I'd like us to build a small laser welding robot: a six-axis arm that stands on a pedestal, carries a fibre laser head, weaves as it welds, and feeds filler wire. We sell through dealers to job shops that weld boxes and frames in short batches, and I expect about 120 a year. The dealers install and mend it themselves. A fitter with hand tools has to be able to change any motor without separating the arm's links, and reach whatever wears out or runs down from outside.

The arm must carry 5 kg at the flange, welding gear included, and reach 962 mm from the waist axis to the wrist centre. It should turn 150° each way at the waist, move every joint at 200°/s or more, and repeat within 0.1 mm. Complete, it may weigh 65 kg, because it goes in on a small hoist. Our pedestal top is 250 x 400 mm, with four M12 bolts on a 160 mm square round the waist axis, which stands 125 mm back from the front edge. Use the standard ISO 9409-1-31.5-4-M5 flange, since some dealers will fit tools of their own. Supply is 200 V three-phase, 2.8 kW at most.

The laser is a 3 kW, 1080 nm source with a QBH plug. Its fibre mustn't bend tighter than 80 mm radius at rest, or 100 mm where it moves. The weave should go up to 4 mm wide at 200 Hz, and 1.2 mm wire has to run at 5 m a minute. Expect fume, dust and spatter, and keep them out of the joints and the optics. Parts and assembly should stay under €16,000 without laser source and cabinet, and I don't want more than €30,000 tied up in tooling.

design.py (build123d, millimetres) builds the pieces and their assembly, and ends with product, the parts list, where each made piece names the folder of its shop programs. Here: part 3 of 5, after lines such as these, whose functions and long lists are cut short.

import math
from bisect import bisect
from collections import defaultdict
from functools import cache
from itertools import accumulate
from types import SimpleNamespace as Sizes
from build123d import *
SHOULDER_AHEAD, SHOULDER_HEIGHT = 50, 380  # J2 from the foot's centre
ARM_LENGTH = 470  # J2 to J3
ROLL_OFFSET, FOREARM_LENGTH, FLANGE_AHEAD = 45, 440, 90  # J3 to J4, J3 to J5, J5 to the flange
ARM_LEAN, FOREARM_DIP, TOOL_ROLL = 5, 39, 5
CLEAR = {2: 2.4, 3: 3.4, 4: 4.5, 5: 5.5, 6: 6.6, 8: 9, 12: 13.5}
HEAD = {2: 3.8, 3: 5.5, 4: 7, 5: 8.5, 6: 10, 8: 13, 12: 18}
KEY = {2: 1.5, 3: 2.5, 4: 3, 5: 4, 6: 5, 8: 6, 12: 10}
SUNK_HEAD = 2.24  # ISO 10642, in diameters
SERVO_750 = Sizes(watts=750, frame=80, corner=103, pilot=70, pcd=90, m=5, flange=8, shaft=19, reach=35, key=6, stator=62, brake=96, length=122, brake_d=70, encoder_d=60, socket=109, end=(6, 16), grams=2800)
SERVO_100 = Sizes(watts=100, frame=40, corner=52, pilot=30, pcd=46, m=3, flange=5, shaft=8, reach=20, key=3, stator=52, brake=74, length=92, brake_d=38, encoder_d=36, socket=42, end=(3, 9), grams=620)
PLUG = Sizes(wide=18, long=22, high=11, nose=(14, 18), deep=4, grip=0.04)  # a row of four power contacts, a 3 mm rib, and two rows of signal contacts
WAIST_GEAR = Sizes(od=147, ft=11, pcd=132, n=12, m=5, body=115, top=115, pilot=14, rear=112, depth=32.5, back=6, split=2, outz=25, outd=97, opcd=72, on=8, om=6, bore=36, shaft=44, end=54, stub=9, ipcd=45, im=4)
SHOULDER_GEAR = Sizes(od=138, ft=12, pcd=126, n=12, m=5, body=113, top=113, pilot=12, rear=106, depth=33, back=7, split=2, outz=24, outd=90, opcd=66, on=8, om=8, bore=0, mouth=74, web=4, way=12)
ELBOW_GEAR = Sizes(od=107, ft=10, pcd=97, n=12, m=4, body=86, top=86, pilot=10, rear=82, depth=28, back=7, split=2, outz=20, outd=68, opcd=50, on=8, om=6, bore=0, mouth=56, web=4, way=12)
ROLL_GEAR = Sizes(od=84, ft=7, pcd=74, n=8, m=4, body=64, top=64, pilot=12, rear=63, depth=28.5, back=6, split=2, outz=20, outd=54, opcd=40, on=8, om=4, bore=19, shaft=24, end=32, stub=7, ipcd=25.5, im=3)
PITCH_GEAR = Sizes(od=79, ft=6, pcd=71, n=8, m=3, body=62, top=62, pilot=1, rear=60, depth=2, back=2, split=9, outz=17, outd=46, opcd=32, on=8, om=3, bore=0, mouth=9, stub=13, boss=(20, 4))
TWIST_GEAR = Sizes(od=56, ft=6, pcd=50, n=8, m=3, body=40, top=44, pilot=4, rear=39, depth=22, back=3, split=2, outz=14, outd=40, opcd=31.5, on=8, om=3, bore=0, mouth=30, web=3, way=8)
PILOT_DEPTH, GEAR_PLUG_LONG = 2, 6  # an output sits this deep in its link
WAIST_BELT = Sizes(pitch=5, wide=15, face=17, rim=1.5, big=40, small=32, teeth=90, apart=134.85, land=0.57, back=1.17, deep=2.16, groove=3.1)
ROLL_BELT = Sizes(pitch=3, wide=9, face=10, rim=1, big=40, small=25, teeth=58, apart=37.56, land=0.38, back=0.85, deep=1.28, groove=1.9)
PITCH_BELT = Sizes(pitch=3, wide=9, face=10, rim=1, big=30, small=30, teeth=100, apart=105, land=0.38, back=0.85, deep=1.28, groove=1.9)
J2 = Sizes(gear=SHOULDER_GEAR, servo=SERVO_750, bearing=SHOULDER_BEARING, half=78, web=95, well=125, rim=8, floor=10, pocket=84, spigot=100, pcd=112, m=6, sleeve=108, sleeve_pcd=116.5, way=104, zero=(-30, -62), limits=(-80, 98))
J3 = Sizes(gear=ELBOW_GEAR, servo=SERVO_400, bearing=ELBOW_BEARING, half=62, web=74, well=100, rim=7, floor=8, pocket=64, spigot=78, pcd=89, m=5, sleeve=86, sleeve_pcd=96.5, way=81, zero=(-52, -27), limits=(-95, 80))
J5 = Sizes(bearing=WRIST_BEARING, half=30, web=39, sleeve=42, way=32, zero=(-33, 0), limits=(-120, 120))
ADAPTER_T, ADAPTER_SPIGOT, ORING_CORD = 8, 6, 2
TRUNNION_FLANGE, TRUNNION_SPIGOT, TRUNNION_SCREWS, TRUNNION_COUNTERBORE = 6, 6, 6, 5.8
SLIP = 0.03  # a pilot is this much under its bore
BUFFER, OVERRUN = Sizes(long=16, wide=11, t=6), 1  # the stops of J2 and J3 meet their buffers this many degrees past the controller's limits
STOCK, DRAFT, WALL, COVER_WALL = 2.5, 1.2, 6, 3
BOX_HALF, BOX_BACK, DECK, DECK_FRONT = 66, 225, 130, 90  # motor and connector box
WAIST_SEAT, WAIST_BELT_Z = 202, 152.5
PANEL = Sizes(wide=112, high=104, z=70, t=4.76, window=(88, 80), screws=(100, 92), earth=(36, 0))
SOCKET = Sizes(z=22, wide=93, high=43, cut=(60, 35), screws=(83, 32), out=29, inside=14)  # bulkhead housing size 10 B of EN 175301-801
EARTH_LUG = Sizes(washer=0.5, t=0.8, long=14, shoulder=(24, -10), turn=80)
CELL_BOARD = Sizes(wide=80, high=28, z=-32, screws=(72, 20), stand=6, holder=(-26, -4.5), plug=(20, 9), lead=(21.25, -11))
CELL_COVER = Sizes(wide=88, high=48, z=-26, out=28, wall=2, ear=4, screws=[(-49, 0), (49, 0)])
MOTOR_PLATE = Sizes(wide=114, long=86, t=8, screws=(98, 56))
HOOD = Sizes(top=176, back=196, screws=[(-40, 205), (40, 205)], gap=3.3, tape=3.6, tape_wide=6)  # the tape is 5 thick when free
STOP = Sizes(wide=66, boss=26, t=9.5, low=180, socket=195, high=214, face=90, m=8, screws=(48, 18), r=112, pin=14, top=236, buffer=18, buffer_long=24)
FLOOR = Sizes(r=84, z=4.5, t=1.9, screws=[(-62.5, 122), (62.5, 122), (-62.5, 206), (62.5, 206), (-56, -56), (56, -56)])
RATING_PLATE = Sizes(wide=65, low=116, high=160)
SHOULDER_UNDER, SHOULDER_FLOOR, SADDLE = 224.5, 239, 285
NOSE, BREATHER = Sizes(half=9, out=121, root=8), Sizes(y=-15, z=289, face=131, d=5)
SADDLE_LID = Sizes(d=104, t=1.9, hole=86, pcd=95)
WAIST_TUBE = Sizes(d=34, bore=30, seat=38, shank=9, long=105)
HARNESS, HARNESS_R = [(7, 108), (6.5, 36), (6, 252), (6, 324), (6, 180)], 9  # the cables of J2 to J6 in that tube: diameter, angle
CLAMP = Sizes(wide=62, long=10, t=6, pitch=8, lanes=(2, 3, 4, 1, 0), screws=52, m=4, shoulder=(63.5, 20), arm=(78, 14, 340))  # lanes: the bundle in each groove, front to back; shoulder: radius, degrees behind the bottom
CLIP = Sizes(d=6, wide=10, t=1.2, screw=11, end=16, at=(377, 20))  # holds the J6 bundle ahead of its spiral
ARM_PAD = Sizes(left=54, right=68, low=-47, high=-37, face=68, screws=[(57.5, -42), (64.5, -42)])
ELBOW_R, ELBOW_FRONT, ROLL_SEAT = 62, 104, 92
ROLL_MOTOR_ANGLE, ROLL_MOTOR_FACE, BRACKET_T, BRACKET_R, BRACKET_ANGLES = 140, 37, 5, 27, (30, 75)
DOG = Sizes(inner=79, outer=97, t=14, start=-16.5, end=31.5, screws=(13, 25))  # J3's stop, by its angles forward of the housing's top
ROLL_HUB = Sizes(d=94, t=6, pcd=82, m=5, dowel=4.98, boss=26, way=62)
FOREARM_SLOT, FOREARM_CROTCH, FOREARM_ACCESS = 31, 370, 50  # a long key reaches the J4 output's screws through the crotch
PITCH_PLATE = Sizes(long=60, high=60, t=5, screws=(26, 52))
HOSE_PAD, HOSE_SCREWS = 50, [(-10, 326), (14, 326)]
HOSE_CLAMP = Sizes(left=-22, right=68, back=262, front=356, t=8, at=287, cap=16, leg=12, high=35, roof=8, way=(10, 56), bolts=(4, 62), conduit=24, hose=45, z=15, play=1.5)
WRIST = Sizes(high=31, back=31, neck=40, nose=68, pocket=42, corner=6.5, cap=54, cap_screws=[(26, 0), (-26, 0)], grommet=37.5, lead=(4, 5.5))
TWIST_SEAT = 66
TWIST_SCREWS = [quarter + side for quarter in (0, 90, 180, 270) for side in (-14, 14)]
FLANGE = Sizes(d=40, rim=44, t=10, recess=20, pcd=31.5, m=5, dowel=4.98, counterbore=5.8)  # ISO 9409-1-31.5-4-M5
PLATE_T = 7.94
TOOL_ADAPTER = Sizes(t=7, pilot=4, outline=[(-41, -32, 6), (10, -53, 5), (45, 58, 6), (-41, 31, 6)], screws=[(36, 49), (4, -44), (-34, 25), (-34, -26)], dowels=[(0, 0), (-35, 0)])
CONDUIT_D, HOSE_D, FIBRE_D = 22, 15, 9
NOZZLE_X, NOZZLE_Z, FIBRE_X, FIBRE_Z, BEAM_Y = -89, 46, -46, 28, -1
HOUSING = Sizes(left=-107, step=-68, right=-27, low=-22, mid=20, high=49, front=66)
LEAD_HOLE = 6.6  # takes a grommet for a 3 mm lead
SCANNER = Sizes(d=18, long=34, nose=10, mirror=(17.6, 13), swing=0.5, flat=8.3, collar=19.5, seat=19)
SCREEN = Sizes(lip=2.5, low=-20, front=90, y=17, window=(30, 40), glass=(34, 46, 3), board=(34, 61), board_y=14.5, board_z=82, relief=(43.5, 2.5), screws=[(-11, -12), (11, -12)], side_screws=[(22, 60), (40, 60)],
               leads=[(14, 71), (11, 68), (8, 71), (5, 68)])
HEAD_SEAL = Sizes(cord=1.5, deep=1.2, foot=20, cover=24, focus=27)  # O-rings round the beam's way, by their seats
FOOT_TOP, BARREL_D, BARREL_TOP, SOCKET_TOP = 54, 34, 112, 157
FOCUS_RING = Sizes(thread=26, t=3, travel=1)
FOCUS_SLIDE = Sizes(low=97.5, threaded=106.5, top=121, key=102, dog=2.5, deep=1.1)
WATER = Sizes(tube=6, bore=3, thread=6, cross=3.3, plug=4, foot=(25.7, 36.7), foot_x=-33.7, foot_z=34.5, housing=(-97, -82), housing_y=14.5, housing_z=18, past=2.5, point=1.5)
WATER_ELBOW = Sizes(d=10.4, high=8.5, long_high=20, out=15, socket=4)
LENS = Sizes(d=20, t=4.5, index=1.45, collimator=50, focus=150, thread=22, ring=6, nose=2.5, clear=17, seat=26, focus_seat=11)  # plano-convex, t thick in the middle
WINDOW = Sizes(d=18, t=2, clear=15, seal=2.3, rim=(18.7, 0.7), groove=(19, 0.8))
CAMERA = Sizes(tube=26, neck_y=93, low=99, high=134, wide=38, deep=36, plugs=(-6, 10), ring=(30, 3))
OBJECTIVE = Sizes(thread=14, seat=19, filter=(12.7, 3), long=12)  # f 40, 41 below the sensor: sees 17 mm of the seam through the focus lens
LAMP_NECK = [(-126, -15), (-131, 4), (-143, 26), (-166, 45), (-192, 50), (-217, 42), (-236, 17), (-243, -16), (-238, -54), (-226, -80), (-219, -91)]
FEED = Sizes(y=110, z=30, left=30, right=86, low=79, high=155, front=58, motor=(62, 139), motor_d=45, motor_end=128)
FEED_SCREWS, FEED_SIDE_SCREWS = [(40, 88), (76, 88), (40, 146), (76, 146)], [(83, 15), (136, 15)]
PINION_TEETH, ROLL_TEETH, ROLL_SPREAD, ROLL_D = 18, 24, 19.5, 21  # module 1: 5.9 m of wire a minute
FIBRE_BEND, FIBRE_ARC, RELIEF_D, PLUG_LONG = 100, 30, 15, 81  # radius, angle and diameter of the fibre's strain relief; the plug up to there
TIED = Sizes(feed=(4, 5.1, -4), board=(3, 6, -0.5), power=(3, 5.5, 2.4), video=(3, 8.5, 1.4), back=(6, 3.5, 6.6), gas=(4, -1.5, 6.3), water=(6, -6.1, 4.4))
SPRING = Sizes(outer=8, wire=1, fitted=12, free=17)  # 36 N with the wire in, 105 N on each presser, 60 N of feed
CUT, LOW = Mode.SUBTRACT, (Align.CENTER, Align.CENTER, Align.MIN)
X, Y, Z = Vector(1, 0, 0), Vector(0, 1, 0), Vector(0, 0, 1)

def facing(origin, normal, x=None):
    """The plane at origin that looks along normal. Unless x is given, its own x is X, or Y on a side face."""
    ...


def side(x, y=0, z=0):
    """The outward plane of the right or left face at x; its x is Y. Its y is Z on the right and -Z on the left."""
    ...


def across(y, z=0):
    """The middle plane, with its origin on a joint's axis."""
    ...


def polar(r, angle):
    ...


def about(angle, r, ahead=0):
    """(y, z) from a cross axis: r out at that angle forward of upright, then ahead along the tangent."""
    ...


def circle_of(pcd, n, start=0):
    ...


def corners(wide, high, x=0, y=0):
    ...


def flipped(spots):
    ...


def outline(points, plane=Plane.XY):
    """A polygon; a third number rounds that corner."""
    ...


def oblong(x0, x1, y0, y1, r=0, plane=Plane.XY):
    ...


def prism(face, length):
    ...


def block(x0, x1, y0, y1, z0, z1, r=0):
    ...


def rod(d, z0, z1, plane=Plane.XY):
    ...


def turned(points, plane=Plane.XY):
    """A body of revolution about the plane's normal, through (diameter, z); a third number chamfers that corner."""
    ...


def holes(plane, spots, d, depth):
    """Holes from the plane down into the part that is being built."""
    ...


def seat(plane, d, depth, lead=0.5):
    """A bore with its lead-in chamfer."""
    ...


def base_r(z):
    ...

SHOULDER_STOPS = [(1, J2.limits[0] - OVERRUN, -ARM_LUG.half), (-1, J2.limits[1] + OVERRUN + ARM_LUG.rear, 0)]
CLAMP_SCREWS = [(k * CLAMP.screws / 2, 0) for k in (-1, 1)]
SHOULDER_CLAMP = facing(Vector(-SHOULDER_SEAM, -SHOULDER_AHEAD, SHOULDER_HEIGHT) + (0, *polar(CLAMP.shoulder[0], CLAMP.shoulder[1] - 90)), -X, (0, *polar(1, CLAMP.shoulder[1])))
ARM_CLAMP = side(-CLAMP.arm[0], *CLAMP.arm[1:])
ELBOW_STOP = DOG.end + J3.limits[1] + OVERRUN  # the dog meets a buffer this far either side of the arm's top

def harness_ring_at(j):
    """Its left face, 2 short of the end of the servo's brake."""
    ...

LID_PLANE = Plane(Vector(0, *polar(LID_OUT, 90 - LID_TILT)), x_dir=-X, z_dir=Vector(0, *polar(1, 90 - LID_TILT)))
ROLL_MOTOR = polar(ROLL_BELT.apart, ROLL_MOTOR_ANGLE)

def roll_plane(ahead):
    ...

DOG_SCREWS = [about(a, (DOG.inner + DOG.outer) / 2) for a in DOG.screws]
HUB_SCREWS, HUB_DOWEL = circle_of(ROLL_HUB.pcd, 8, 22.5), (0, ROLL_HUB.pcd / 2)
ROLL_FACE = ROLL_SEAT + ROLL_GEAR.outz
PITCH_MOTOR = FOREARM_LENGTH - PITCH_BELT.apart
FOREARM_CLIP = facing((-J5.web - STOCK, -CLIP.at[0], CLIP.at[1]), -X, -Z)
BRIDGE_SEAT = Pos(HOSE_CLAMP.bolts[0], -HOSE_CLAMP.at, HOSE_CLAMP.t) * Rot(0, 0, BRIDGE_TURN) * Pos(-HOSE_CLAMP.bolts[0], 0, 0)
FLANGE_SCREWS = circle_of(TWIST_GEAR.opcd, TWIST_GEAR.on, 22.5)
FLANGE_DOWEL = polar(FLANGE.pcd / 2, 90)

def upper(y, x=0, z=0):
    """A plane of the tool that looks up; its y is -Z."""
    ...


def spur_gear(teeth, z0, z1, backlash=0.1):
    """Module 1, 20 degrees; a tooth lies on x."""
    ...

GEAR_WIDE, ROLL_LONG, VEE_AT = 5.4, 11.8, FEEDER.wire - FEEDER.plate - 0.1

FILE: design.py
def make_feed_pinion():
    with BuildPart() as pinion:
        add(spur_gear(PINION_TEETH, 0, GEAR_WIDE))
        add(turned([(0, 1), (15, 1), (15, ROLL_LONG, 0.3), (0, ROLL_LONG)]))
        holes(Plane.XY.offset(ROLL_LONG), [(0, 0)], 8, ROLL_LONG)
        holes(facing((7.5, 0, 8.6), X), [(0, 0)], 3, 6)
    return pinion.part


def make_pressure_spring():
    with BuildPart() as spring:
        add(turned([(SPRING.outer - 2 * SPRING.wire, 0), (SPRING.outer, 0), (SPRING.outer, SPRING.fitted), (SPRING.outer - 2 * SPRING.wire, SPRING.fitted)]))
    return spring.part


# ================================================================ bought: servos, reducers, belts, bearings
def hexagon(across, z0, z1):
    return prism(outline(circle_of(across / math.cos(math.pi / 6), 6), Plane.XY.offset(z0)), z1 - z0)


def socket_plane(s):
    return facing((0, (s.frame if s.socket < s.stator else s.encoder_d) / 2, -s.socket), Y)


def plug_nose(grip=0):
    """One corner is cut off, as its key."""
    x, y = ((size + grip) / 2 for size in PLUG.nose)
    return prism(outline([(-x, -y), (x, -y), (x, y - 3), (x - 3, y), (-x, y)], Plane.XY.offset(-PLUG.deep)), PLUG.deep)


def servo_stator(s):
    """The flange's face is z = 0, and the shaft looks up."""
    with BuildPart() as stator:
        add(block(-s.frame / 2, s.frame / 2, -s.frame / 2, s.frame / 2, -s.stator, 0).intersect(rod(s.corner, -s.stator, 0)))
        add(rod(s.pilot - SLIP, 0, 2.5))
        edge = polar(s.pcd / 2, 45)[0] - HEAD[s.m] / 2 - 0.6
        add([block(i * edge, i * s.frame, j * edge, j * s.frame, -s.stator, -s.flange, 3) for i in (-1, 1) for j in (-1, 1)], mode=CUT)
        holes(Plane.XY, circle_of(s.pcd, 4, 45), CLEAR[s.m], s.flange)
        add([rod(s.shaft + 0.6, -s.stator, 3), rod(s.frame / 2 + 1, -s.stator + 7.8, -9.8)], mode=CUT)
        if s.socket < s.stator:
            add(socket_plane(s) * plug_nose(), mode=CUT)
    return stator.part


def shaft_key(s, play=0):
    return block(0, s.shaft / 2 + 0.4 * s.key + play, -s.key / 2, s.key / 2, s.reach * 0.45, s.reach)


def servo_rotor(s):
    with BuildPart() as rotor:
        add(turned([(0, s.reach), (s.shaft, s.reach, 0.5), (s.shaft, -10), (s.frame / 2, -10), (s.frame / 2, -s.stator + 8), (s.shaft, -s.stator + 8), (s.shaft, -s.brake + 2), (0, -s.brake + 2)]))
        add(shaft_key(s))
        holes(Plane.XY.offset(s.reach), [(0, 0)], *s.end)
    return rotor.part


def servo_brake(s):
    return turned([(s.shaft + 0.6, -s.stator), (s.brake_d, -s.stator), (s.brake_d, -s.brake, 1), (s.shaft + 0.6, -s.brake)])


def servo_encoder(s):
    with BuildPart() as encoder:
        add(turned([(0, -s.brake), (s.encoder_d, -s.brake), (s.encoder_d, -s.length, 1.5), (0, -s.length)]))
        if s.socket > s.stator:
            add(socket_plane(s) * plug_nose(), mode=CUT)
    return encoder.part


def make_motor_plug():
    with BuildPart() as plug:
        add([block(-PLUG.wide / 2, PLUG.wide / 2, -PLUG.long / 2, PLUG.long / 2, 0, PLUG.high, 2), plug_nose(PLUG.grip)])
    return plug.part


def flange_spots(g):
    return [polar(g.pcd / 2, a) for a in TWIST_SCREWS] if g is TWIST_GEAR else circle_of(g.pcd, g.n, 180 / g.n)


def output_spots(g):
    return FLANGE_SCREWS if g is TWIST_GEAR else circle_of(g.opcd, g.on, 22.5 if g is ROLL_GEAR else 0)


def rear_threads(g):
    """(spots, thread, depth) in a reducer's rear face."""
    if g is ROLL_GEAR:
        return [polar(BRACKET_R, a) for a in BRACKET_ANGLES], 4, 10
    if g is TWIST_GEAR:
        return circle_of(SERVO_100.pcd, 4, 45), 3, 6
    return next(((circle_of(j.servo.pcd, 4), 4, 10) for j in (J2, J3) if j.gear is g), ([], 0, 0))


def gear_housing(g):
    """Circular spline and the output bearing's outer ring; the flange's seat is z = 0."""
    cup, mouth = 0.7 * g.body + 0.8, g.shaft + 0.8 if g.bore else g.mouth
    with BuildPart() as housing:
        add(turned([(mouth, -g.depth), (g.rear, -g.depth), (g.rear, -g.pilot), (g.body - SLIP, -g.pilot, 0.2), (g.body - SLIP, 0), (g.od - SLIP, 0), (g.od - SLIP, g.ft, 0.4), (g.top - SLIP, g.ft), (g.top - SLIP, g.outz - 4, 0.4),
                    (g.outd + 0.8, g.outz - 4), (g.outd + 0.8, g.split), (cup, g.split), (cup, g.back - g.depth), (mouth, g.back - g.depth)]))
        if g is TWIST_GEAR:  # sold with a flange for the servo
            s = SERVO_100
            add(block(-s.frame / 2, s.frame / 2, -s.frame / 2, s.frame / 2, -g.depth, 6 - g.depth).intersect(rod(s.corner, -40, 0)).solid().cut(rod(mouth + 4, -40, 0)))
        holes(Plane.XY.offset(g.ft), flange_spots(g), CLEAR[g.m], g.ft)
        spots, m, depth = rear_threads(g)
        if spots:
            holes(facing((0, 0, -g.depth), -Z), flipped(spots), m, depth)
    return housing.part


SERVO_FED = {"J2": SHOULDER_GEAR, "J3": ELBOW_GEAR, "J6": TWIST_GEAR}  # their wave generators sit on the servos' shafts


def shaft_end(g, s):
    return s.reach - g.depth - (0 if g is TWIST_GEAR else ADAPTER_T)


def gear_output(g):
    """The output bearing's inner ring with the flexspline's cup."""
    cup, rim, eye = 0.7 * g.body, g.back - g.depth + 0.5, g.shaft + 0.8 if g.bore else 0
    with BuildPart() as output:
        add(turned([(eye, g.outz), (g.outd, g.outz, 0.5), (g.outd, g.split + 0.3), (cup, g.split + 0.3), (cup, rim), (cup - 2, rim), (cup - 2, g.split + 0.3), (eye, g.split + 0.3)]))
        if g is PITCH_GEAR:
            add(turned([(0, g.outz), (g.boss[0] - 0.01, g.outz), (g.boss[0] - 0.01, g.outz + g.boss[1], 0.5), (0, g.outz + g.boss[1])]))
        holes(Plane.XY.offset(g.outz), output_spots(g), g.om, min(2 * g.om + 2, g.outz - g.split - 1.5))
        if g in SERVO_FED.values():
            holes(Plane.XY.offset(g.outz), [(0, 0)], g.way, g.outz - g.split)
        if g is TWIST_GEAR:
            holes(Plane.XY.offset(g.outz), [FLANGE_DOWEL], FLANGE.dowel + 0.04, 6)
    return output.part


def gear_input(g, s):
    """The wave generator: on a hollow shaft, on a stub for a pulley, or bored and keywayed for the servo s, on whose shaft's end it is screwed."""
    cam, low = 0.7 * g.body - 2.6, g.back - g.depth + 1
    high = min(low + 0.14 * g.body, g.split - 1)
    with BuildPart() as wave:
        if g.bore:
            end = -g.depth - g.stub
            add(turned([(g.bore, end), (g.end, end, 0.4), (g.end, -g.depth - 0.4), (g.shaft, -g.depth - 0.4), (g.shaft, low), (cam, low), (cam, high), (g.shaft, high), (g.shaft, g.outz - 1), (g.bore, g.outz - 1)]))
            holes(facing((0, 0, end), -Z), circle_of(g.ipcd, 6), g.im, g.stub - 0.9)
        elif g is PITCH_GEAR:
            add(turned([(0, -g.depth - g.stub), (s.shaft, -g.depth - g.stub, 0.5), (s.shaft, low), (cam, low), (cam, high), (0, high)]))
            add(Pos(0, 0, s.reach - g.depth - g.stub) * shaft_key(s).mirror(Plane.XY))
        else:
            end, eye = shaft_end(g, s), CLEAR[s.end[0]]
            add(turned([(s.shaft, low - 0.9, 0.5), (cam - 1, low - 0.9), (cam - 1, low), (cam, low), (cam, high), (s.shaft + 12, high), (s.shaft + 12, end + g.web), (eye, end + g.web), (eye, end), (s.shaft, end)]))
            add(block(0, s.shaft / 2 + 0.4 * s.key + 0.1, -s.key / 2, s.key / 2, -60, end), mode=CUT)
    return wave.part


def belt_point(b, s, h):
    """The point s along the belt, clockwise from the top of the big pulley, and h outside the pitch line."""
    r1, r2 = (n * b.pitch / (2 * math.pi) for n in (b.big, b.small))
    a = math.asin((r1 - r2) / b.apart)
    run, wrap = b.apart * math.cos(a), r2 * (math.pi - 2 * a)
    if s < run:
        return (r1 + h) * math.sin(a) + s * math.cos(a), (r1 + h) * math.cos(a) - s * math.sin(a)
    if s < run + wrap:
        t = math.pi / 2 - a - (s - run) / r2
        return b.apart + (r2 + h) * math.cos(t), (r2 + h) * math.sin(t)
    if s < 2 * run + wrap:
        return b.apart + (r2 + h) * math.sin(a) - (s - run - wrap) * math.cos(a), -(r2 + h) * math.cos(a) - (s - run - wrap) * math.sin(a)
    t = a - math.pi / 2 - (s - 2 * run - wrap) / r1
    return (r1 + h) * math.cos(t), (r1 + h) * math.sin(t)


def timing_belt(b):
    """Round the big pulley at the origin and the small one on x."""
    r1, r2 = (n * b.pitch / (2 * math.pi) for n in (b.big, b.small))
    a = math.asin((r1 - r2) / b.apart)
    tooth = [(-0.42, 0), (-0.25, 0.7), (0.25, 0.7), (0.42, 0)]
    inside = [belt_point(b, (k * b.pitch + u * b.groove) % (b.teeth * b.pitch), -b.land + 0.04 - v * b.deep) for k in range(b.teeth) for u, v in tooth]
    p, q = ((r1 + b.back) * math.sin(a), (r1 + b.back) * math.cos(a)), (b.apart + (r2 + b.back) * math.sin(a), (r2 + b.back) * math.cos(a))
    back = Wire([Edge.make_line(p, q), Edge.make_three_point_arc(q, (b.apart + r2 + b.back, 0), (q[0], -q[1])), Edge.make_line((q[0], -q[1]), (p[0], -p[1])), Edge.make_three_point_arc((p[0], -p[1]), (-r1 - b.back, 0), p)])
    with BuildPart() as belt:
        extrude(Face(back, [Wire.make_polygon(inside)]), amount=b.wide / 2, both=True)
    return belt.part


def pulley(b, big, g=None, s=None):
    """Centred on the belt; screwed to the hollow shaft of g, or keyed on the shaft of s with a set screw."""
    teeth, half = b.big if big else b.small, b.face / 2
    r1, r2 = (n * b.pitch / (2 * math.pi) for n in (b.big, b.small))
    a, r = math.asin((r1 - r2) / b.apart), (r1 if big else r2) - b.land
    first = 90 - math.degrees(a - (0 if big else b.apart * math.cos(a) / r2))
    with BuildPart() as wheel:
        with BuildSketch(Plane.XY.offset(-half)):
            Circle(r)
            with PolarLocations(r, teeth, first):
                SlotOverall(2 * b.deep, b.groove, mode=CUT)
        extrude(amount=b.face)
        add([rod(2 * r + 4.4, k * half, k * (half + b.rim)) for k in (-1, 1)])
        top = Plane.XY.offset(half + b.rim)
        if g:
            holes(top, [(0, 0)], g.bore, 40)
            holes(top, [(0, 0)], g.end, b.rim + 0.5)
            holes(top, circle_of(g.ipcd, 6), CLEAR[g.im], 40)
        else:
            add([rod(s.shaft, -20, 20), block(0, s.shaft / 2 + 0.4 * s.key + 0.1, -s.key / 2, s.key / 2, -20, 20)], mode=CUT)
            add(rod(3, 0, -40, Plane.YZ), mode=CUT)
    return wheel.part


def bearing_ring(b, outer):
    gap, race = (b.d + b.od) / 2, (b.od - b.d) / 8
    far, near, track = (b.od, gap + race, gap + 2.1 * race) if outer else (b.d, gap - race, gap - 2.1 * race)
    with BuildPart() as ring:
        add(turned([(far, 0, 0.3), (near, 0), (near, b.wide / 2 - race), (track, b.wide / 2), (near, b.wide / 2 + race), (near, b.wide), (far, b.wide, 0.3)]))
        if not outer:  # the balls and their seals, as one ring that runs in the outer ring's track
            lip, crown = gap + race - 0.2, gap + 2.1 * race - 0.2
            add(turned([(near - 0.1, 0.5), (lip, 0.5), (lip, b.wide / 2 - race), (crown, b.wide / 2), (lip, b.wide / 2 + race), (lip, b.wide - 0.5), (near - 0.1, b.wide - 0.5)]))
            add(turned([(track - 0.1, 1), (gap, 1), (gap, b.wide - 1), (track - 0.1, b.wide - 1)]))
    return ring.part


def circlip(b):
    with BuildPart() as clip:
        add(turned([(b.groove, 0), (b.d + 4, 0), (b.d + 4, b.clip), (b.groove, b.clip)]))
        add(block(0, b.d, -2, 2, 0, b.clip), mode=CUT)
    return clip.part


def o_ring(g):
    return Solid.make_torus(g.mouth / 2 - 0.4 * ORING_CORD, ORING_CORD / 2)


def head_o_ring(seat_):
    """In a seat of that diameter, whose mouth is z = 0."""
    return Solid.make_torus((seat_ - HEAD_SEAL.cord) / 2, HEAD_SEAL.cord / 2, Plane.XY.offset(-HEAD_SEAL.deep / 2))


def dowel(d, long):
    return turned([(0, 0), (d, 0, d / 10), (d, long, d / 10), (0, long)])


@cache
def screw(kind, m, length):
    """The head bears on z = 0; a countersunk or set screw ends there."""
    tip = [(m, -length, 0.12 * m), (0, -length)]
    head, key, top = {"ISO4762": ([(0, m), (HEAD[m], m, 0.1 * m), (HEAD[m], 0), (m, 0)], KEY[m], m),
                      "ISO7380": ([(0, 0.55 * m), (m, 0.55 * m), (1.65 * m, 0.3 * m), (1.9 * m, 0.08 * m), (1.9 * m, 0), (m, 0)], 0.62 * m, 0.55 * m),
                      "ISO10642": ([(0, 0), (SUNK_HEAD * m, 0), (m, -0.62 * m)], 0.62 * m, 0), "ISO4026": ([(0, 0), (m, 0)], m / 2, 0)}[kind]
    with BuildPart() as part:
        add(turned(head + tip))
        add(hexagon(key, top - 0.45 * m, top), mode=CUT)
    return part.part


def shoulder_screw(long):
    """ISO 7379, 6 with M5; the shoulder's end is z = 0."""
    with BuildPart() as part:
        add(turned([(0, -9.5), (5, -9.5, 0.6), (5, 0), (5.98, 0), (5.98, long), (10, long), (10, long + 4.5, 0.5), (0, long + 4.5)]))
        add(hexagon(3, long + 2, long + 4.5), mode=CUT)
    return part.part


def ring(bore, d, t):
    return turned([(bore, 0), (d, 0), (d, t), (bore, t)])


def make_base_socket():
    k = SOCKET
    with BuildPart() as socket:
        add([block(-k.wide / 2, k.wide / 2, -k.high / 2, k.high / 2, 0, 4, 4), block(-36.5, 36.5, -k.high / 2, k.high / 2, 0, k.out, 5), block(-k.cut[0] / 2 + 1, k.cut[0] / 2 - 1, -k.cut[1] / 2 + 1, k.cut[1] / 2 - 1, -k.inside, 0, 2)])
        add(prism(outline([(-32, -17), (32, -17), (32, 12), (27, 17), (-32, 17)], Plane.XY.offset(k.out - 12)), 12), mode=CUT)
        holes(Plane.XY.offset(k.out - 12), [(5 * i - 22.5, 4 * j - 12) for i in range(10) for j in range(7)], 2, 4)
        holes(Plane.XY.offset(4), corners(*k.screws), CLEAR[4], 4)
    return socket.part


def make_board_standoff():
    with BuildPart() as standoff:
        add([hexagon(5.5, 0, CELL_BOARD.stand), rod(3, -3, 0)])
        holes(Plane.XY.offset(CELL_BOARD.stand), [(0, 0)], 3, 5)
    return standoff.part


def make_earth_lug():
    """A ring terminal for M4; its barrel points to +x."""
    barrel = facing((0, 0, 2), X)
    with BuildPart() as lug:
        add([rod(8, 0, EARTH_LUG.t), block(0, 9, -1.5, 1.5, 0, EARTH_LUG.t), rod(3.9, 7, EARTH_LUG.long, barrel)])
        add([rod(4.3, 0, EARTH_LUG.t), rod(2.5, 9.5, EARTH_LUG.long, barrel)], mode=CUT)
    return lug.part


def make_cable_clip():
    """A P-clip, drawn shut; the bundle runs along y."""
    c = CLIP
    loop = facing((0, 0, c.t + c.d / 2), Y)
    with BuildPart() as clip:
        add([rod(c.d + 2 * c.t, -c.wide / 2, c.wide / 2, loop), prism(outline([(0, -c.wide / 2), (c.end, -c.wide / 2, 4), (c.end, c.wide / 2, 4), (0, c.wide / 2)]), 2 * c.t)])
        add(rod(c.d, -c.wide, c.wide, loop), mode=CUT)
        holes(Plane.XY.offset(2 * c.t), [(c.screw, 0)], 4.4, 2 * c.t)
    return clip.part


def make_rating_plate():
    r = RATING_PLATE
    with BuildPart() as plate:
        add(turned([(2 * base_r(r.low), r.low), (2 * base_r(r.low) + 1, r.low), (2 * base_r(r.high) + 1, r.high), (2 * base_r(r.high), r.high)]))
        add(prism(oblong(-r.wide / 2, r.wide / 2, r.low - 1, r.high + 1, 0, Plane.XZ), 100), mode=Mode.INTERSECT)
    return plate.part


# ================================================================ bought: optics, camera, lamp, feeder motor, fittings
def make_lens(focal):
    """Its flat face is z = 0."""
    r = (LENS.index - 1) * focal
    with BuildPart() as lens:
        with BuildSketch(Plane.XZ):
            with Locations((0, LENS.t - r)):
                Circle(r)
            Rectangle(LENS.d / 2, 2 * LENS.t, align=Align.MIN, mode=Mode.INTERSECT)
        revolve(axis=Axis.Z)
    return lens.part


def make_window_seal():
    w = WINDOW
    return turned([(w.clear, 0), (w.rim[0], 0), (w.rim[0], w.rim[1]), (w.d - 0.1, w.rim[1]), (w.d - 0.1, w.seal, 0.4), (w.clear, w.seal)])


def make_dog_screw():
    """ISO 4028, M4 x 6 with a short dog, whose end is z = 0."""
    with BuildPart() as part:
        add(turned([(0, 0), (FOCUS_SLIDE.dog, 0), (FOCUS_SLIDE.dog, 1.25), (4, 1.25, 0.4), (4, 6), (0, 6)]))
        add(hexagon(2, 4, 6), mode=CUT)
    return part.part


def make_scanner_case():
    """The mirror's centre is the origin. The collar sets its depth, and a set screw on either flat its angle."""
    s, end = SCANNER, SCANNER.nose + SCANNER.long
    with BuildPart() as case:
        add(turned([(3.2, s.nose), (s.d - 0.02, s.nose, 0.5), (s.d - 0.02, s.seat), (s.collar, s.seat), (s.collar, s.seat + 2), (s.d - 0.02, s.seat + 2), (s.d - 0.02, end, 0.5), (0, end), (0, s.nose + 20), (3.2, s.nose + 20)]))
        add([Rot(0, 0, angle) * block(s.flat, s.d, -s.d, s.d, s.nose, s.seat - 1) for angle in (225, 315)], mode=CUT)
    return case.part


def make_camera_objective():
    """It clamps the filter, which lies below z = 0; cell and lens are drawn as one."""
    o = OBJECTIVE
    return turned([(0, 2), (10, 2), (10, 0), (o.filter[0], 0), (o.filter[0], 5), (o.thread, 5), (o.thread, o.long, 0.5), (10, o.long), (10, 7), (0, 7)])


def make_scanner_mirror():
    x, y = (size / 2 for size in SCANNER.mirror)
    half = [(x / 2, -y), (x, -y / 2), (x, y / 2), (x / 2, y)]
    with BuildPart() as mirror_:
        add([prism(outline(half + [(-u, v) for u, v in half[::-1]], Plane.XZ), 1.2), rod(3, y - 0.5, SCANNER.nose + 19.8)])
    return mirror_.part


def make_fibre_socket():
    """QBH; its z runs up from its lower face, and it is screwed down on the focus slide."""
    long, deep = SOCKET_TOP - BARREL_TOP, FOCUS_SLIDE.top - BARREL_TOP
    with BuildPart() as socket:
        add(turned([(15, deep), (FOCUS_RING.thread, deep), (FOCUS_RING.thread, 0), (BARREL_D, 0, 0.5), (BARREL_D, 22), (38, 22, 1), (38, long - 4, 2.5), (26, long - 4), (26, long, 1), (15, long)]))
        with BuildSketch(Plane.XY.offset(24)):  # grip of the locking collar
            with PolarLocations(19.3, 16):
                Circle(1.3)
        extrude(amount=14, mode=CUT)
    return socket.part


def make_fibre_plug():
    e = WATER_ELBOW
    with BuildPart() as plug:
        add(turned([(0, -36), (15, -36, 1), (15, 0), (17.5, 0), (17.5, PLUG_LONG - 15), (19, PLUG_LONG - 15, 0.5), (19, PLUG_LONG, 1), (0, PLUG_LONG)]))
        with BuildSketch(Plane.XY.offset(18)):  # flutes
            with PolarLocations(9.2, 12):
                Circle(1)
        extrude(amount=PLUG_LONG - 36, mode=CUT)
        with BuildSketch(Plane.XY.offset(PLUG_LONG)):
            Circle(RELIEF_D / 2)
        revolve(axis=Axis((FIBRE_BEND, 0, PLUG_LONG), Y), revolution_arc=FIBRE_ARC)
        for k in (-1, 1):  # cooling water elbows
            add([rod(7, 0, k * e.out, Plane.YZ.shift_origin((0, 0, 9))), turned([(0, 4), (e.d, 4, 1), (e.d, 24, 0.5), (WATER.tube, 24), (WATER.tube, 14), (0, 14)], Plane((k * e.out, 0, 0)))])
    return plug.part


def make_camera():
    c = CAMERA
    with BuildPart() as camera:
        add(block(-c.wide / 2, c.wide / 2, -c.deep / 2, c.deep / 2, 0, c.high - c.low, 3))
        chamfer(camera.edges().group_by(Axis.Z)[0] + camera.edges().group_by(Axis.Z)[-1], 0.8)
        holes(facing((0, 0, 0), -Z), [(0, 0)], 25.4, 6)  # C-mount
        holes(Plane.XY.offset(c.high - c.low), [(x, 0) for x in c.plugs], 6, 6)
        front = facing((0, -c.deep / 2, 0), -Y)
        for spot in corners(9.5, 19, 3, 17.5):  # sunk screw heads
            head = front.shift_origin(front.from_local_coords(spot))
            add([rod(3.6, -1.5, 0, head)], mode=CUT)
            add(turned([(0, -1.5), (3.2, -1.5), (3.2, -0.2, 0.3), (0, -0.2)], head).cut(head * block(-2, 2, -0.25, 0.25, -0.8, 0)))
    return camera.part


def make_video_plug():
    return turned([(0, -6), (6, -6, 0.5), (6, 0), (8.5, 0), (8.5, 13), (9.5, 13, 0.5), (9.5, 22), (6, 35), (0, 35)])


def make_power_plug():
    return turned([(0, -6), (6, -6, 0.5), (6, 0), (8, 0), (8, 11), (5, 19), (0, 19)])


def make_water_elbow(high=WATER_ELBOW.high):
    """M6, for 6 mm tube; the thread points to -z and the tube comes from +y."""
    e, branch = WATER_ELBOW, facing((0, 0, high), Y)
    with BuildPart() as elbow:
        add([rod(WATER.thread, -4, 0), hexagon(9, 0, 3), turned([(0, 3), (e.d - 1, 3), (e.d - 1, high + 5.5, 1), (0, high + 5.5)]), turned([(0, 0), (e.d - 2, 0), (e.d, 5), (e.d, e.out, 0.5), (0, e.out)], branch)])
        add([rod(WATER.bore, -4, high + 2), rod(WATER.bore + 0.5, 0, e.socket, branch), rod(WATER.tube, e.socket, e.out, branch)], mode=CUT)
    return elbow.part


def make_gas_valve():
    with BuildPart() as valve:
        add([rod(5, -5, 0), hexagon(8, 0, 4), turned([(0, 4), (9, 4), (9, 13), (12, 13, 1), (12, 25, 1), (5, 25), (5, 28), (13, 28, 0.6), (13, 43, 0.8), (0, 43)]), turned([(0, 0), (10, 0), (10, 13, 0.5), (0, 13)], facing((0, 0, 19), Y))])
        add([rod(2.5, -5, 20), rod(4, 0, 13, facing((0, 0, 19), Y))], mode=CUT)
    return valve.part


LAMP_WAY = (Vector(*LAMP_NECK[-1]) - Vector(*LAMP_NECK[-2])).normalized()


def neck_line():
    return Edge.make_spline([Vector(*p) for p in LAMP_NECK], [Y, LAMP_WAY])


def make_gooseneck():
    start, end = facing(Vector(*LAMP_NECK[0]), Y), facing(Vector(*LAMP_NECK[-1]), LAMP_WAY, Z)
    with BuildPart() as neck:
        add(Solid.sweep(Face(Wire.make_circle(3.5, start), [Wire.make_circle(2, start)]), neck_line()))
        add(turned([(4.2, -16), (8, -16, 0.6), (8, -8), (11, -8, 0.5), (11, 0, 1.5), (4.2, 0)], start))
        add(turned([(4.2, 0), (9, 0), (9, 3), (8, 3), (8, 9, 0.6), (4.2, 9)], end))
    return neck.part


def make_lamp_head():
    return turned([(0, 7), (8, 7), (8, 0), (11, 0), (21, 15), (21, 24), (20, 24), (20, 25), (23, 25, 0.5), (23, 44, 0.6), (19, 44), (19, 42), (0, 42)])


def make_feed_motor_case():
    f = FEED
    with BuildPart() as case:
        add(block(f.left, f.right, f.low, f.high, PLATE_T, f.front, 3))
        add([block(x, x + 2.6, f.low + 2, f.y - 2, f.front, f.front + 5, 1) for x in (45, 50.5, 56, 61.5)])  # fins
        add([block(f.right - 9, f.right, f.low, f.high, f.front, f.front + 4, 2), block(f.left, f.left + 6, f.low, f.y + 14, f.front, f.front + 3, 2)])
        add([block(x - 4, x + 4, 86, 90, f.front - 5, f.front, 1.5) for x in (40.5, 72)], mode=CUT)
        add(turned([(0, f.front - 1), (f.motor_d - 3, f.front - 1), (f.motor_d - 3, f.motor_end - 6), (0, f.motor_end - 6)], Plane((*f.motor, 0))))
        add(rod(16 - SLIP, f.right, f.right + 3, across(f.y, f.z)))
        add(rod(8.2, f.right - 30, f.right + 4, across(f.y, f.z)), mode=CUT)
        holes(facing((0, 0, PLATE_T), -Z), flipped(FEED_SCREWS), 4, 10)
        holes(facing((f.right, 0, 0), X), FEED_SIDE_SCREWS, 4, 8)
    return case.part


def make_feed_motor_cap():
    f = FEED
    with BuildPart() as cap:
        add(turned([(0, -6), (f.motor_d - 3, -6), (f.motor_d - 3, -12), (f.motor_d, -12), (f.motor_d, 0, 0.8), (f.motor_d - 4, 0), (f.motor_d - 4, -0.6), (0, -0.6)]))
        add(block(-8, 10, f.motor_d / 2 - 1.5, f.motor_d / 2 + 5, -12, -2, 2))  # the lead's outlet
    return cap.part


def make_feed_motor_shaft():
    with BuildPart() as shaft:
        add(turned([(0, -29.8), (8, -29.8), (8, 22, 0.5), (0, 22)]))
        add(block(3.5, 5, -4, 4, 10, 22), mode=CUT)
    return shaft.part


def make_pressure_knob():
    with BuildPart() as knob:
        add(turned([(0, -30), (4, -30, 0.5), (4, 0), (12, 0), (17, 4), (17, 14, 1.5), (8, 14), (8, 13), (0, 13)]))
        with BuildSketch(Plane.XY.offset(4)):
            with PolarLocations(8.9, 12):
                Circle(1)
        extrude(amount=10, mode=CUT)
    return knob.part


def make_liner_nipple():
    with BuildPart() as nipple:
        add([rod(6, -9, 0), turned([(0, 0), (8, 0), (8, 8), (0, 8)]), hexagon(10, 7, 19), turned([(0, 19), (9, 19), (7, 23), (0, 23)])])
        add([rod(2, -9, 23), rod(5, 14, 23)], mode=CUT)
    return nipple.part


def make_wire_guide():
    """Its z runs from the guide rod toward the liner."""
    with BuildPart() as guide:
        add(turned([(1.6, -23), (4, -23, 0.4), (4, 32, 0.4), (1.6, 32)]))
    return guide.part


def make_wire_tip():
    return turned([(1.4, -32), (2.6, -32), (5.5, -25), (5.5, -19), (4, -19), (4, -23), (1.4, -23)])


def make_guide_union():
    with BuildPart() as union:
        add([turned([(0, 27), (6, 27), (8, 31), (0, 31)]), hexagon(8, 31, 38), rod(6, 38, 54), hexagon(11, 39, 41.5), hexagon(11, 45, 47.5), hexagon(10, 53, 65), turned([(0, 65), (9, 65), (7, 68), (0, 68)])])
        add([rod(2, 27, 68), rod(4, 27, 32), rod(5, 60, 68)], mode=CUT)
    return union.part


def cable_tie(*strands):
    """Drawn tight round them; strands: (diameter, x, y)."""
    def hull(more):
        with BuildSketch() as sketch:
            make_hull([Pos(x, y) * Edge.make_circle(d / 2 + more) for d, x, y in strands])
        return sketch.sketch

    d, x, y = max(strands, key=lambda s: s[2] + s[0] / 2)
    with BuildPart() as tie:
        extrude(hull(1), amount=1.25, both=True)
        add(block(x - 2, x + 2, y + d / 2, y + d / 2 + 3.5, -2, 2))
        extrude(hull(0), amount=2, both=True, mode=CUT)
    return tie.part


def round_fibre(core):
    """The fibre, or its relief, and what is tied to it; x is toward the back, and y outward."""
    return [(core, 0, 0), *((d, back, -inward) for d, inward, back in (tied_place(strand, core) for strand in vars(TIED).values()))]


def make_anchor_nut():
    """ISO 4032, M4."""
    with BuildPart() as nut:
        add(hexagon(7, 0, 3.2))
        add(turned([(4, 0), (7, 0), (8.2, 0.45), (8.2, 2.75), (7, 3.2), (4, 3.2)]), mode=Mode.INTERSECT)
    return nut.part


def make_breather():
    return turned([(0, -6), (BREATHER.d + 0.4, -6, 0.6), (BREATHER.d + 0.4, 0), (8, 0), (8, 4, 1), (0, 4)])


# ================================================================ bought: slit rubber grommets, drawn a little into their seats
def grommet(d, long, ways, flange=0):
    """It goes in below z = 0; ways: (diameter, place) of each cable."""
    with BuildPart() as plug:
        add([rod(d + 0.2, -long, 0)] + [rod(d + 2.4, 0, flange)] * bool(flange))
        for way, spot in ways:
            holes(Plane.XY.offset(flange), [spot], way, long + flange)
    return plug.part


def make_waist_grommet():
    return grommet(WAIST_TUBE.bore, 8, [(d, polar(HARNESS_R, angle)) for d, angle in HARNESS] + [(2.5, (0, 0))])


def make_wrist_grommet():
    return grommet(J5.way, 6, [(HARNESS[4][0], flipped([WRIST.lead])[0])])


def blanking_plug(d, long, flange=1.5):
    return grommet(d, long, [], flange)


def make_access_plug():
    """Its bead springs out behind the cast wall."""
    d, wall = FOREARM_ACCESS, WALL + 1
    return turned([(0, 2), (d + 3, 2), (d + 3, 0), (d + 0.2, 0), (d + 0.2, -wall), (d + 2.4, -wall), (d - 1, -wall - 3), (d - 6, -wall - 3), (d - 6, -1), (0, -1)])


def make_lead_grommet():
    return grommet(LEAD_HOLE, 5.5, [(3, (0, 0))], 1.5)


def make_lamp_grommet():
    return grommet(4.2, 4, [(3, (0, 0))], 2)

def make_screen_grommet():
    h = HOUSING
    with BuildPart() as comb:
        add(block(NOZZLE_X + 1.9, NOZZLE_X + 16.1, h.high - 2.5, h.high, h.front, h.front + 7))
        holes(upper(h.high, NOZZLE_X), flipped(SCREEN.leads), 3, 2.5)
    return comb.part


def make_hose_clamp_insert():
    """Conduit and hose slide through it; its rims hold it under the bridge."""
    c = HOSE_CLAMP
    with BuildPart() as insert:
        add(block(c.way[0] + 0.1, c.way[1] - 0.1, -c.cap / 2 - 3, c.cap / 2 + 3, 0, c.high))
        add([block(*c.way, k * (c.cap / 2 + 0.1), k * (c.cap / 2 + 3), 0, c.high + 3) for k in (-1, 1)])
        for x, d in ((c.conduit, CONDUIT_D), (c.hose, HOSE_D)):
            for k in (-1, 1):
                seat(facing((x, k * (c.cap / 2 + 3), c.z), Y * k), d + c.play, c.cap / 2 + 3, 0.5)
    return insert.part


# ================================================================ where each copy stands, and the order in which it goes in
GROUND = Location()
AT_J2 = Pos(0, -SHOULDER_AHEAD, SHOULDER_HEIGHT)
ARM = AT_J2 * Rot(ARM_LEAN, 0, 0)
AT_J3 = ARM * Pos(0, 0, ARM_LENGTH)
ELBOW = AT_J3 * Rot(FOREARM_DIP - ARM_LEAN, 0, 0)
FOREARM = ELBOW * Pos(0, 0, ROLL_OFFSET)
BRIDGE = FOREARM * Pos(0, 0, HOSE_PAD) * BRIDGE_SEAT
AT_J5 = FOREARM * Pos(0, -FOREARM_LENGTH, 0)
HAND = AT_J5 * Rot(-FOREARM_DIP, 0, 0)
FLANGE_FACE = HAND * Pos(0, -FLANGE_AHEAD, 0) * Rot(0, TOOL_ROLL, 0) * Rot(90, 0, 0)
TOOL = FLANGE_FACE * Pos(0, 0, TOOL_ADAPTER.t)

places, bodies, joins, order, joints, couples, drives, stops, springs = defaultdict(list), defaultdict(list), [], [], [], [], [], [], []


def point(frame, *at):
    return [round(v, 3) for v in (frame * Pos(*at)).position] if at else [round(v, 3) for v in frame.position]


def way(frame, direction=Z):
    return [round(v, 5) for v in (frame * Pos(direction)).position - frame.position]


def on(frame, plane):
    return frame * plane.location


def copy(piece, place, body):
    places[piece].append(place)
    bodies[body].append(name := f"{piece}-{len(places[piece])}")
    return name


def step(copies, frame, direction=Z, travel=60):
    return {"put": copies, "from": way(frame, direction), "travel": travel}


def put(piece, place, body, direction=Z, travel=60, join=None):
    """One piece, which comes in along its own direction; join: (copy, how)."""
    name = copy(piece, place, body)
    if join:
        joins.append([name, *join])
    return step([name], place, direction, travel)


def first(piece, place, body):
    return {"put": [copy(piece, place, body)]}


def group(name, steps, frame, direction=Z, travel=150):
    """Built aside, then put in as one."""
    order.append({"group": name, "steps": steps})
    return step(["@" + name], frame, direction, travel)


SCREW_NAMES = {"ISO4762": "Cap screw", "ISO7380": "Button screw", "ISO10642": "Countersunk screw", "ISO4026": "Set screw"}
screw_kinds = {}


def screws(m, length, face, spots, body, kind="ISO4762", travel=4):
    piece = f"{SCREW_NAMES[kind]} M{m}x{length}"
    screw_kinds[piece] = kind, m, length
    return step([copy(piece, face * Pos(*spot), body) for spot in spots], face, Z, length + travel)


def axis(name, parent, child, frame, limits=None):
    joints.append({"name": name, "type": "hinge", "on": parent, "moves": child, "at": point(frame), "axis": way(frame), **({"range": list(limits)} if limits else {})})


def servo(s, frame, body, rotor, key=None, plugged=True):
    """The steps that ready a servo, and the names of its stator and rotor."""
    name = f"Servo {s.watts} W"
    parts = [copy(f"{name} stator", frame, body), copy(f"{name} rotor", key or frame, rotor), copy(f"{name} brake", frame, body), copy(f"{name} encoder", frame, body)]
    axis(rotor, body, rotor, frame)
    plug = [put("Motor plug", on(frame, socket_plane(s)), body, Z, PLUG.deep + 0.5, (parts[0 if s.socket < s.stator else 3], "press"))] if plugged else []
    return [{"put": parts}, *plug], parts[:2]


def servo_screws(s, frame, body, length):
    return screws(s.m, length, frame * Pos(0, 0, -s.flange) * Rot(180, 0, 0), circle_of(s.pcd, 4, 45), body)


def reducer(joint, housing, body, output, carrier, wave, rotor):
    return [copy(f"{joint} reducer housing", housing, body), copy(f"{joint} reducer output", output, carrier), copy(f"{joint} wave generator", wave, rotor)]


def drive(joint, motor, gear, rotor, ratio, rated, peak, speed):
    drives.append({"joint": joint, "by": motor, "rated": rated, "peak": peak, "speed": speed, "brake": True})
    couples.append({"follows": rotor, "drive": joint, "ratio": ratio, "between": [gear[2], gear[1]], "unit": True})


def belt_drive(joint, frame, body, small, big):
    belt = copy(f"{joint} belt", frame, body)
    couples.append({"follows": f"{joint} motor", "drive": f"{joint} input", "between": [small, big], "belt": belt})
    return {"put": [belt], "in_place": "threaded"}


def keyed_pulley(piece, b, big, frame, body, s):
    """The pulley's name, and the steps that slide it on and lock it."""
    place = frame * Pos(0 if big else b.apart, 0, 0)
    wheel = put(piece, place, body, Z, 25)
    return wheel["put"][0], [wheel, screws(3, 5, on(place, side(-s.shaft / 2 - 5)), [(0, 0)], body, "ISO4026")]


def hollow_input(joint, g, b, frame, length):
    place = frame * Pos(0, 0, -g.depth - g.stub + b.rim + 0.5 - b.face / 2 - b.rim)
    wheel = put(f"{joint} reducer pulley", place, f"{joint} input", -Z, 20)
    return place, wheel["put"][0], [wheel, screws(g.im, length, place * Rot(180, 0, 0) * Pos(0, 0, b.face / 2 + b.rim), circle_of(g.ipcd, 6), f"{joint} input")]


def shaft_screw(joint, g, s, unit, output, carrier):
    """Draws the wave generator onto the end of the servo's shaft, through the output, whose hole is then plugged."""
    return [screws(s.end[0], 10 if g is TWIST_GEAR else 16, unit * Pos(0, 0, shaft_end(g, s) + g.web), [(0, 0)], f"{joint} motor", travel=g.outz + 10),
            put(f"Reducer plug M{g.way}", output * Pos(0, 0, g.outz), carrier, Z, 30)]


def zero_plug(j, face, body, cheek):
    """Closes a gauge pin's hole in the left cheek."""
    return put("Zero hole plug", face * Pos(*flipped([j.zero])[0]), body, Z, 10, (cheek, "press"))


def buffer(frame, x, angle, ahead, r, way_, body, lug, turn=0):
    """It is glued on the lug and faces that way round the joint's axis; its face lies ahead of the angle."""
    origin, normal = about(angle, r, ahead - way_ * BUFFER.t), about(angle, 0, way_)
    return put("Stop buffer", on(frame, facing((x, *origin), (0, *normal), X)) * Rot(0, 0, turn), body, Z, 10, (lug, "glue"))


def support(label, j, frame, high, inner_link, outer_link, journal):
    """The bearing and circlip on a trunnion; the outer ring is free to slide in its cheek."""
    seat_ = frame * Pos(0, 0, high + 1)
    rings = [copy(f"{label} bearing inner ring", seat_, inner_link), copy(f"{label} bearing outer ring", seat_, outer_link)]
    joins.append([rings[0], journal, "press"])
    return [step(rings, frame), put(f"{label} circlip", seat_ * Pos(0, 0, j.bearing.wide + 0.05), inner_link, Z, 12, (journal, "snap"))]


def earth_point(place, body, length):
    """A ring terminal on a screw of its own, between a washer that bites through the paint and one that locks the screw."""
    lug = place * Pos(0, 0, EARTH_LUG.washer)
    lock = lug * Pos(0, 0, EARTH_LUG.t)
    return [put("Serrated washer", place, body), put("Earth lug", lug, body), put("Serrated washer", lock, body), screws(4, length, lock * Pos(0, 0, EARTH_LUG.washer), [(0, 0)], body)]


def waist():
    g, s, b, unit = WAIST_GEAR, SERVO_750, WAIST_BELT, Pos(0, 0, WAIST_SEAT) * Rot(0, 0, 90)
    gear = reducer("J1", unit, "base", unit, "shoulder", unit, "J1 input")
    axis("J1 input", "base", "J1 input", unit)
    belt, big, pulley_steps = hollow_input("J1", g, b, unit, 25)
    deck = Pos(0, b.apart, DECK)
    motor_steps, motor = servo(s, deck * Rot(0, 0, 180), "base", "J1 motor", deck * Rot(0, 0, 90))
    motor_steps += [put("Waist motor plate", deck, "base"), servo_screws(s, deck, "base", 16)]
    small, locked = keyed_pulley("J1 motor pulley", b, False, belt, "J1 motor", s)
    drive("J1", motor, gear, "J1 input", -80, 118, 304, 237)
    pin = Pos(0, STOP.r, STOP.low)
    stop = [first("Stop block", Pos(0, STOP.face, STOP.low), "base"), put("Stop pin", pin, "base", Z, 30, ("Stop block-1", "press")), put("Stop sleeve", Pos(0, STOP.r, STOP.top - STOP.buffer_long), "base", Z, 30, ("Stop pin-1", "press"))]
    shoulder = [first("Shoulder", GROUND, "shoulder"), *(buffer(AT_J2, k * 70, angle, ahead, 83.5, k, "shoulder", "Shoulder-1") for k, angle, ahead in SHOULDER_STOPS)]
    lid = Pos(0, 0, SADDLE - SADDLE_LID.t)
    return [first("Base", GROUND, "base"), put("Rating plate", GROUND, "base", -Y, 20, ("Base-1", "glue")),
            group("waist reducer", [{"put": gear}, *pulley_steps], GROUND), screws(g.m, 20, unit * Pos(0, 0, g.ft), flange_spots(g), "base"),
            group("waist motor", motor_steps + locked, GROUND, Z, 240), belt_drive("J1", belt, "base", small, big), screws(5, 16, deck * Pos(0, 0, MOTOR_PLATE.t), corners(*MOTOR_PLATE.screws), "base"),
            group("waist stop", stop, GROUND, Y, 40), screws(STOP.m, 20, on(GROUND, facing((0, STOP.face + STOP.t, (STOP.low + STOP.high) / 2), Y)), corners(*STOP.screws), "base", "ISO7380"),
            put("Hood seal", GROUND, "base", Y + Z * 0.1, 60, ("Base-1", "glue")),
            put("Belt hood", GROUND, "base", Y, 190), screws(4, 12, Pos(0, 0, DECK + 4), HOOD.screws, "base"),
            group("shoulder", shoulder, GROUND), screws(g.om, 20, Pos(0, 0, SHOULDER_FLOOR), output_spots(g), "shoulder"),
            put("Waist cable tube", Pos(0, 0, SHOULDER_FLOOR), "shoulder", Z, 160, ("Shoulder-1", "press")),
            *earth_point(Pos(*EARTH_LUG.shoulder, SHOULDER_FLOOR) * Rot(0, 0, EARTH_LUG.turn), "shoulder", 8), put("Waist grommet", Pos(0, 0, SHOULDER_FLOOR - 12), "shoulder", Z, 80, ("Waist cable tube-1", "press")),
            put("Saddle lid", lid, "shoulder"), screws(3, 8, lid * Pos(0, 0, SADDLE_LID.t), circle_of(SADDLE_LID.pcd, 4, 45), "shoulder", "ISO7380")]


def close_base():
    """Once the harness is drawn in and its contacts are latched in the socket. The encoders' cell stands outside, and is changed with the cabinet on."""
    panel, b, c = on(GROUND, facing((0, BOX_BACK, PANEL.z), Y, -X)), CELL_BOARD, CELL_COVER
    inside, rim = panel * Rot(0, 180, 0), panel * Pos(0, 0, PANEL.t)
    board, cover = rim * Pos(0, b.z, b.stand), rim * Pos(0, c.z)
    panel_steps = [first("Connector plate", panel, "base"), put("Base socket", rim * Pos(0, SOCKET.z), "base"), screws(4, 8, rim * Pos(0, 0, 4), corners(*SOCKET.screws, 0, SOCKET.z), "base"),
                   *earth_point(inside * Pos(-PANEL.earth[0], PANEL.earth[1]), "base", 6), put("Lead grommet", rim * Pos(*b.lead), "base", Z, 10, ("Connector plate-1", "press")),
                   step([copy("Board standoff", rim * Pos(*p), "base") for p in corners(*b.screws, 0, b.z)], rim, Z, 10), put("Cell board", board, "base"), screws(3, 6, board * Pos(0, 0, 1.6), corners(*b.screws), "base")]
    return [put("Base floor", Pos(0, 0, FLOOR.z - FLOOR.t), "base", -Z), screws(3, 8, on(GROUND, facing((0, 0, FLOOR.z - FLOOR.t), -Z)), flipped(FLOOR.screws), "base", "ISO7380"),
            group("connector plate", panel_steps, panel), step([copy("Serrated washer", rim * Pos(*p), "base") for p in corners(*PANEL.screws)], rim),
            screws(4, 12, rim * Pos(0, 0, EARTH_LUG.washer), corners(*PANEL.screws), "base"), put("Cell cover", cover, "base"), screws(3, 8, cover * Pos(0, 0, c.ear), c.screws, "base")]


def main_joint(joint, label, j, outer, inner, parent, child, link, cheek, lengths, rating, comes_from, seam):
    """J2 or J3: the link goes between the cheeks with its reducer; the flange follows from the right, trunnion and bearing from the left; then the flange is screwed down.
    Servo, harness ring and plug go in last, through the trunnion, and come out the same way."""
    g, s, rotor = j.gear, j.servo, f"{joint} motor"
    unit, out = on(inner, side(j.half - g.outz)), on(outer, side(j.half - g.outz))
    adapter, flange, left = unit * Pos(0, 0, -g.depth - ADAPTER_T), on(outer, side(j.half)), on(inner, side(-j.half))
    gear = reducer(joint, unit, child, out, parent, unit, rotor)
    ring_ = copy(f"{label} O-ring", adapter * Pos(0, 0, ADAPTER_T + 2.5), child)
    sealed = group(f"{joint} adapter", [first(f"{label} motor adapter", adapter, child), {"put": [ring_], "in_place": "opened"}], adapter, -Z, 30)
    module = group(f"{joint} reducer", [{"put": gear}, sealed, screws(4, 16, adapter * Rot(180, 0, 0), circle_of(s.pcd, 4), child)], unit)
    steps = [group(child, [first(link, inner, child), module, screws(g.m, lengths[0], unit * Pos(0, 0, g.ft), flange_spots(g), child)], outer, comes_from, 260),
             put(f"{label} output flange", flange, parent), screws(g.om, lengths[1], flange * Pos(0, 0, j.floor), output_spots(g), parent)]
    steps += [put(f"{label} trunnion", left, child, Z, 60, (f"{link}-1", "press")), screws(3, 10, left * Pos(0, 0, TRUNNION_FLANGE - 3.3), circle_of(j.sleeve_pcd, TRUNNION_SCREWS), child),
              *support(label, j, left, TRUNNION_FLANGE, child, parent, f"{label} trunnion-1"), screws(j.m, lengths[2], flange * Pos(0, 0, j.web - j.half + j.rim), circle_of(j.pcd, 8), parent)]
    (motor_step, plug_step), motor = servo(s, adapter * Rot(0, 0, 90), child, rotor, adapter)
    drive(joint, motor, gear, rotor, *rating)
    return [*steps, step(motor_step["put"], adapter, -Z, 190), servo_screws(s, adapter, child, lengths[3]), *shaft_screw(joint, g, s, unit, out, parent),
            put(f"{label} harness ring", on(inner, Plane.YZ.offset(harness_ring_at(j))), child, -Z, 60, (f"{label} trunnion-1", "press")), plug_step, zero_plug(j, on(outer, side(-seam)), parent, cheek)]


def elbow_stop():
    dog, middle = on(ELBOW, side(J3.half)), DOG.outer - 1 - BUFFER.long / 2
    return [*(buffer(AT_J3, 71.5, k * ELBOW_STOP, 0, middle, -k, "lower arm", "Lower arm-1", 90) for k in (1, -1)), put("Elbow stop dog", dog, "elbow"), screws(6, 16, dog * Pos(0, 0, 6), DOG_SCREWS, "elbow"),
            screws(3, 5, on(ARM, facing((0, -ARM_PAD.face, 0), -Y)), ARM_PAD.screws, "lower arm", "ISO7380")]


def roll():
    g, s, b, h = ROLL_GEAR, SERVO_100, ROLL_BELT, ROLL_HUB
    unit = on(ELBOW, roll_plane(ROLL_SEAT))
    toward = Rot(0, 0, ROLL_MOTOR_ANGLE)
    gear = reducer("J4", unit, "elbow", unit, "forearm", unit * toward, "J4 input")
    axis("J4 input", "elbow", "J4 input", unit)
    belt, big, pulley_steps = hollow_input("J4", g, b, unit * toward, 16)
    bracket = on(ELBOW, roll_plane(ROLL_MOTOR_FACE))
    face = bracket * Pos(*ROLL_MOTOR)
    motor_steps, motor = servo(s, face * Rot(0, 0, -90), "elbow", "J4 motor", face * toward)
    motor_steps += [put("Roll motor bracket", bracket, "elbow"), servo_screws(s, face, "elbow", 10)]
    small, locked = keyed_pulley("J4 motor pulley", b, False, belt, "J4 motor", s)
    drive("J4", motor, gear, "J4 input", -50, 16, 34, 337)
    order.append({"group": "J4 motor", "steps": motor_steps + locked})
    hub = on(ELBOW, roll_plane(ROLL_FACE))
    lined = [first("Roll hub", hub, "forearm"), put("Roll cable tube", hub * Pos(0, 0, h.t), "forearm", Z, 110, ("Roll hub-1", "press"))]
    forearm = [first("Forearm", FOREARM, "forearm"), put("Hub dowel", hub * Pos(*HUB_DOWEL), "forearm", -Z, 25, ("Forearm-1", "press")), group("roll hub", lined, hub, -Z, 30),
               screws(h.m, 20, hub * Rot(180, 0, 0) * Pos(0, 0, PILOT_DEPTH), HUB_SCREWS, "forearm")]
    return [group("J4 reducer", [{"put": gear}, *pulley_steps], unit), screws(g.m, 16, unit * Pos(0, 0, g.ft), flange_spots(g), "elbow"),
            {"put": ["@J4 motor"], "path": [way(ELBOW, Y * 14), way(ELBOW, LID_PLANE.z_dir * 14 + X * 4), way(ELBOW, LID_PLANE.z_dir * 120)]}, belt_drive("J4", belt, "elbow", small, big),
            screws(4, 35, bracket * Rot(180, 0, 0), flipped(rear_threads(g)[0]), "elbow"),
            group("forearm", forearm, hub, Z, 100), screws(g.om, 14, hub * Pos(0, 0, h.t), output_spots(g), "forearm", travel=FOREARM_CROTCH - ROLL_FACE),
            put("Access plug", on(FOREARM, facing((0, -FOREARM_CROTCH, 0), -Y)), "forearm", Z, 30, ("Forearm-1", "press"))]


def pitch():
    g, s, b = PITCH_GEAR, SERVO_100, PITCH_BELT
    seat_plane = facing((J5.web + g.ft, 0, 0), -X)
    unit, belt, face = on(AT_J5, seat_plane), on(AT_J5, side(J5.web + 15)), on(FOREARM, side(J5.web, -PITCH_MOTOR))
    gear = reducer("J5", unit, "forearm", on(HAND, seat_plane), "wrist", unit, "J5 input")
    axis("J5 input", "forearm", "J5 input", belt)
    big, big_steps = keyed_pulley("J5 pulley", b, True, belt, "J5 input", s)
    motor_steps, motor = servo(s, face * Rot(0, 0, -90), "forearm", "J5 motor", face)
    motor_steps += [put("Pitch motor plate", face, "forearm"), servo_screws(s, face, "forearm", 10)]
    small, locked = keyed_pulley("J5 pulley", b, False, belt, "J5 motor", s)
    drive("J5", motor, gear, "J5 input", -50, 11, 23, 600)
    left = on(HAND, side(-J5.half))
    return [put("Wrist body", HAND, "wrist", -Y, 130), group("J5 reducer", [{"put": gear}, *big_steps], belt), screws(g.m, 12, unit * Rot(180, 0, 0), flange_spots(g), "forearm"),
            screws(g.om, 8, on(HAND, facing((WRIST.pocket / 2 + 3.3, 0, 0), -X)), output_spots(g), "wrist"), put("Wrist trunnion", left, "wrist", Z, 40, ("Wrist body-1", "press")),
            *support("Wrist", J5, left, 2, "wrist", "forearm", "Wrist trunnion-1"), zero_plug(J5, on(AT_J5, side(-J5.web - STOCK)), "forearm", "Forearm-1"),
            group("J5 motor", motor_steps + locked, face), belt_drive("J5", belt, "forearm", small, big), screws(3, 12, face * Pos(0, 0, PITCH_PLATE.t), corners(*PITCH_PLATE.screws), "forearm")]


def twist():
    g, s, f = TWIST_GEAR, SERVO_100, FLANGE
    unit, flange = on(HAND, facing((0, -TWIST_SEAT, 0), -Y)), FLANGE_FACE * Pos(0, 0, -f.t)
    face, cap = unit * Pos(0, 0, -g.depth), on(HAND, facing((0, WRIST.back, 0), Y))
    gear = reducer("J6", unit, "wrist", flange * Pos(0, 0, -g.outz), "tool", unit, "J6 motor")
    motor_steps, motor = servo(s, face * Rot(0, 0, 90), "wrist", "J6 motor", face, plugged=False)
    drive("J6", motor, gear, "J6 motor", -50, 5.4, 18, 588)
    module = [{"put": gear}, step(motor_steps[0]["put"], face, -Z), servo_screws(s, face, "wrist", 10), *shaft_screw("J6", g, s, unit, flange * Pos(0, 0, -g.outz), "tool")]
    dowelled = [first("Tool flange", flange, "tool"), put("Flange dowel", flange * Pos(*FLANGE_DOWEL, -5), "tool", Z, 25, ("Tool flange-1", "press"))]
    return [group("J6 drive", module, unit, Z, 170), screws(g.m, 12, unit * Pos(0, 0, g.ft), flange_spots(g), "wrist"),
            put("Motor plug", on(face * Rot(0, 0, 90), socket_plane(s)), "wrist", Z, 50, (motor[0], "press")), put("Wrist grommet", on(HAND, side(-WRIST.grommet)), "wrist", Z, 30, ("Wrist trunnion-1", "press")),
            {"put": [copy("Wrist cap", cap, "wrist")], "path": [way(HAND, Y * 17.5), way(HAND, -Z * 120)]},
            screws(3, 8, cap * Pos(0, 0, 3), WRIST.cap_screws, "wrist", travel=120),
            group("tool flange", dowelled, flange, Z, 60), screws(3, 12, FLANGE_FACE * Pos(0, 0, -3.5), FLANGE_SCREWS, "tool")]


def clamp_harness():
    """Each joint's slack is measured off, and then clamped."""
    steps, clip = [], on(FOREARM, FOREARM_CLIP)
    for seat_, body in ((on(GROUND, SHOULDER_CLAMP), "shoulder"), (on(ARM, ARM_CLAMP), "lower arm")):
        split = seat_ * Pos(0, 0, CLAMP.t)
        steps += [put("Harness clamp", split, body), put("Harness clamp", split * Rot(180, 0, 0), body, -Z), screws(CLAMP.m, 20, split * Pos(0, 0, CLAMP.t), CLAMP_SCREWS, body, "ISO7380")]
    return steps + [put("Cable clip", clip, "forearm"), screws(4, 8, clip * Pos(0, 0, 2 * CLIP.t), [(CLIP.screw, 0)], "forearm", "ISO7380")]
